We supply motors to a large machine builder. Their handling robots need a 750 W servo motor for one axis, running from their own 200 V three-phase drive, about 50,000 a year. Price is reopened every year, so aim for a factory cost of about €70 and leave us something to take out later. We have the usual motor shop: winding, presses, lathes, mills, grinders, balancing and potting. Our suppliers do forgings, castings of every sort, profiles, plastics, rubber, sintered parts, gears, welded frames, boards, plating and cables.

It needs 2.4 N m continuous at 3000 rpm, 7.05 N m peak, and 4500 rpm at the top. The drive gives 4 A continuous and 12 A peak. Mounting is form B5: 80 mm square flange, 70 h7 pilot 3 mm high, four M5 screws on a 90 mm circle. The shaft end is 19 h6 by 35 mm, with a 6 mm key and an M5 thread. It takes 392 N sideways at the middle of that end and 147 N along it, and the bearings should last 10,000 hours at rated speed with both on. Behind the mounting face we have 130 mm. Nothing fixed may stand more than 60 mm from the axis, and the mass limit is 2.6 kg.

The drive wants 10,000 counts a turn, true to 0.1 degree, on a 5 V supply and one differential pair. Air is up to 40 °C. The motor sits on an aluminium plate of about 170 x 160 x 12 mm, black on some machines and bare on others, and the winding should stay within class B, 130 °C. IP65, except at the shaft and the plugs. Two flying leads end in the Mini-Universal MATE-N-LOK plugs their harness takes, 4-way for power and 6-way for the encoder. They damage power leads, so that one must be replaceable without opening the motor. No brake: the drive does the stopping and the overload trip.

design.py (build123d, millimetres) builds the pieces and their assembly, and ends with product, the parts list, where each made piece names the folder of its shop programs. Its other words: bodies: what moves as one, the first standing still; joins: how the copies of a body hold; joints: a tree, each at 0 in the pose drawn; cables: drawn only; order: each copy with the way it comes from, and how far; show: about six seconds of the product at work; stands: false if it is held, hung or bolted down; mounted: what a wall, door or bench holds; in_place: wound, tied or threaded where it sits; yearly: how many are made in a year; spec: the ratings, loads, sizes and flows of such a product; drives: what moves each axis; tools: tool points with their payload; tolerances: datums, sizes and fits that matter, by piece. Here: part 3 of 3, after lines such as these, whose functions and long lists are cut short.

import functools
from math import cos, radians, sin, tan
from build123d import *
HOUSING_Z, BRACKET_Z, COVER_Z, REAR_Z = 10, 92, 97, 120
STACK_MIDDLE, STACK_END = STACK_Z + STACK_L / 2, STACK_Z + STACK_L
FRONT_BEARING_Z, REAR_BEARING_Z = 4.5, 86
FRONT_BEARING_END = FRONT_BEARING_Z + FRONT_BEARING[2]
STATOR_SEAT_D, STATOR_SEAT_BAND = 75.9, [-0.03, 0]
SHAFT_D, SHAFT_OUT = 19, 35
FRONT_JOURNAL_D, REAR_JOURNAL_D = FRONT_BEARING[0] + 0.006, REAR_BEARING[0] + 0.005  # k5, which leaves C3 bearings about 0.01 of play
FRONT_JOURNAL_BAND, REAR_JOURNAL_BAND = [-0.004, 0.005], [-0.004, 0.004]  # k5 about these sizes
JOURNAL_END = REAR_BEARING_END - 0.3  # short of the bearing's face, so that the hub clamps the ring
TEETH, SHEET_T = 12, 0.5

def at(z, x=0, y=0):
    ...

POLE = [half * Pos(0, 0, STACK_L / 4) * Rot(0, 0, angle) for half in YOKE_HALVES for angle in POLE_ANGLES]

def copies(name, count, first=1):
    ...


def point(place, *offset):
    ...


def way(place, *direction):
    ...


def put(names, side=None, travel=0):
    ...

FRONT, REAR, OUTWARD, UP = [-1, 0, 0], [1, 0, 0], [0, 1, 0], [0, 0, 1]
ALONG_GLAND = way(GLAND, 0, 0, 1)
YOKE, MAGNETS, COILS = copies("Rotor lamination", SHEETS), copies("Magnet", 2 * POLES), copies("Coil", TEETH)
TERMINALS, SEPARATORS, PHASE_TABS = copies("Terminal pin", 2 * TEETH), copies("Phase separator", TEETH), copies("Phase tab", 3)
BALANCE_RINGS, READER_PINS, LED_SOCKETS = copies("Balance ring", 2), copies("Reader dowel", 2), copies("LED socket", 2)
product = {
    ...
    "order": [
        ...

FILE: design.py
        {"group": "stator", "steps": [  # closed on a mandrel
            put("@tooth 1"), *[put(f"@tooth {k + 1}", REAR, 73) for k in range(1, TEETH)], put(SEPARATORS, REAR, 73), put("Connection board-1", REAR, 10)]},
        {"group": "terminals", "steps": [put(PHASE_TABS), put("Terminal block-1", OUTWARD, 10)]},  # in the mould
        {"group": "rotor", "steps": [
            put("Shaft-1"), put(BALANCE_RINGS[0], REAR, 86), *[put(sheet, REAR, 83) for sheet in YOKE], put(BALANCE_RINGS[1], REAR, 28),
            *[put(magnet, way(pole, 1, 0, 0), 6) for magnet, pole in zip(MAGNETS, POLE)],  # not yet magnetised
            {"put": ["Magnet band-1"], "in_place": "wound"},  # then balanced in both rings, and magnetised in a coil that the keyway clocks
            put(["Front bearing inner-1", "Front bearing outer-1"], FRONT, 55), put(["Rear bearing inner-1", "Rear bearing outer-1"], REAR, 20)]},
        {"group": "rear end", "steps": [put("Rear bracket-1"), put("Dowel-2", FRONT, 12), put(READER_PINS, REAR, 10), put("O-ring-2", FRONT, 10)]},
        {"group": "front end", "steps": [
            put("Front flange-1"), put("Dowel-1", REAR, 12), put("O-ring-1", REAR, 8), put("Wave washer-1", REAR, 18), put("@rotor", REAR, 55)]},
        {"group": "light", "steps": [put("LED holder-1"), put("LED-1", FRONT, 16)]},
        # The disc is glued by its face, with its track centred on the hub's bore within 0.005 and its index on the dowel.
        {"group": "disc", "steps": [put("Encoder hub-1"), put("Dowel-3", UP, 8), put("Code disc-1", REAR, 6)]},
        {"group": "reader", "steps": [put("Encoder board-1"), put("Detector-1", FRONT, 5), put(LED_SOCKETS, FRONT, 5), put(["Counter chip-1", "Line driver-1", "Board header-1"], REAR, 5)]},
        {"group": "earth screw", "steps": [put("Earth screw-1"), put("Lock washer-1", [0, -1, 0], 7)]},
        {"group": "on the power lead", "steps": [put("Power bush-1"), put("Ferrule-1", REAR, 6)]},
        put("Housing-1"),
        put("Stator key-1", OUTWARD, 5),
        put("@stator", REAR, 78),  # into the housing at 170 C, along the key, onto the ledge
        put("@terminals", OUTWARD, 10),  # the forks are soldered from the open rear end
        {"put": ["Encapsulation-1"], "in_place": "poured"},
        put("@rear end", REAR, 15),
        put(copies("Frame screw", 4, 5), REAR, 16),
        put("@front end", FRONT, 98),  # the shaft is held between centres, through the bracket, until bearing and spigot have entered
        put(copies("Frame screw", 4), FRONT, 22),
        put("Retaining ring-1", REAR, 12),
        put("Bearing plate-1", REAR, 18),
        put(copies("Plate screw", 3), REAR, 12),
        put("Outlet gasket-1", OUTWARD, 10),
        put("Earth lug-1", OUTWARD, 5),
        put("@earth screw", OUTWARD, 8),
        put("Phase plug-1", OUTWARD, 8),
        put("@on the power lead", OUTWARD, 10),
        put("Power outlet-1", OUTWARD, 14),
        put(copies("Outlet screw", 2), OUTWARD, 18),
        put("@light", REAR, 18),
        put("Gap shim-1", REAR, 14),  # picked by gauging the bearing, the disc on its hub, and the detector on its holder
        put("@disc", REAR, 16),
        put("Hub screw-1", REAR, 16),
        put("@reader", REAR, 10),  # keys and dowels phase the disc to the winding within 1 degree; the final test stores the rest in the controller
        put(copies("Board screw", 3), REAR, 20),
        put("Board plug-1", OUTWARD, 12),
        put("Cover gasket-1", REAR, 20),
        put("Encoder cover-1", REAR, 20),
        put(copies("Cover screw", 4), REAR, 34),
        put("Encoder bush-1", ALONG_GLAND, 8),
        put("Lead clamp-1", ALONG_GLAND, 8),
        put(copies("Clamp screw", 2), ALONG_GLAND, 13),
        # the contacts are crimped on and pushed into their plugs after the leads are threaded
        put(["Power plug-1", *copies("Power contact", 4)], UP, 30),
        put(["Encoder plug-1", *copies("Encoder contact", 5)], OUTWARD, 30),
        put(["Key-1", "Caution label-1", "Rating label-1"], UP, 10),
    ],
    "show": [{"move": {"shaft": 90}, "seconds": 0.8}, {"move": {"shaft": -90}, "seconds": 1.2}, {"move": {"shaft": 1080}, "seconds": 2.5, "steady": True}, {"move": {"shaft": 0}, "seconds": 1.5}],
    "stands": False,
    "mounted": ["Front flange-1"],
    "tolerances": {
        "Housing": {"features": [{"at": [STATOR_SEAT_D / 2, 0, STACK_MIDDLE - HOUSING_Z], "size": STATOR_SEAT_BAND}]},
        "Shaft": {"features": [{"at": [FRONT_JOURNAL_D / 2, 0, (FRONT_BEARING_Z + FRONT_BEARING_END) / 2], "size": FRONT_JOURNAL_BAND},
                               {"at": [REAR_JOURNAL_D / 2, 0, (REAR_BEARING_Z + JOURNAL_END) / 2], "size": REAR_JOURNAL_BAND}]},
    },
    "spec": {
        "grams": 2540,
        "volts": 200, "watts": 750, "ip": 65,  # the shaft passage and the plugs are not sealed
        "mates": [["Front flange-1", "PCD 90"], ["Shaft-1", "M5"]],
        "loads": [{"on": "Shaft-1", "newtons": 392, "way": [0, 0, -1], "at": point(at(-SHAFT_OUT / 2))},
                  {"on": "Shaft-1", "newtons": 147, "way": REAR, "at": point(at(-SHAFT_OUT))},
                  {"joint": "shaft", "newton_metres": 7.05}],
    },
}
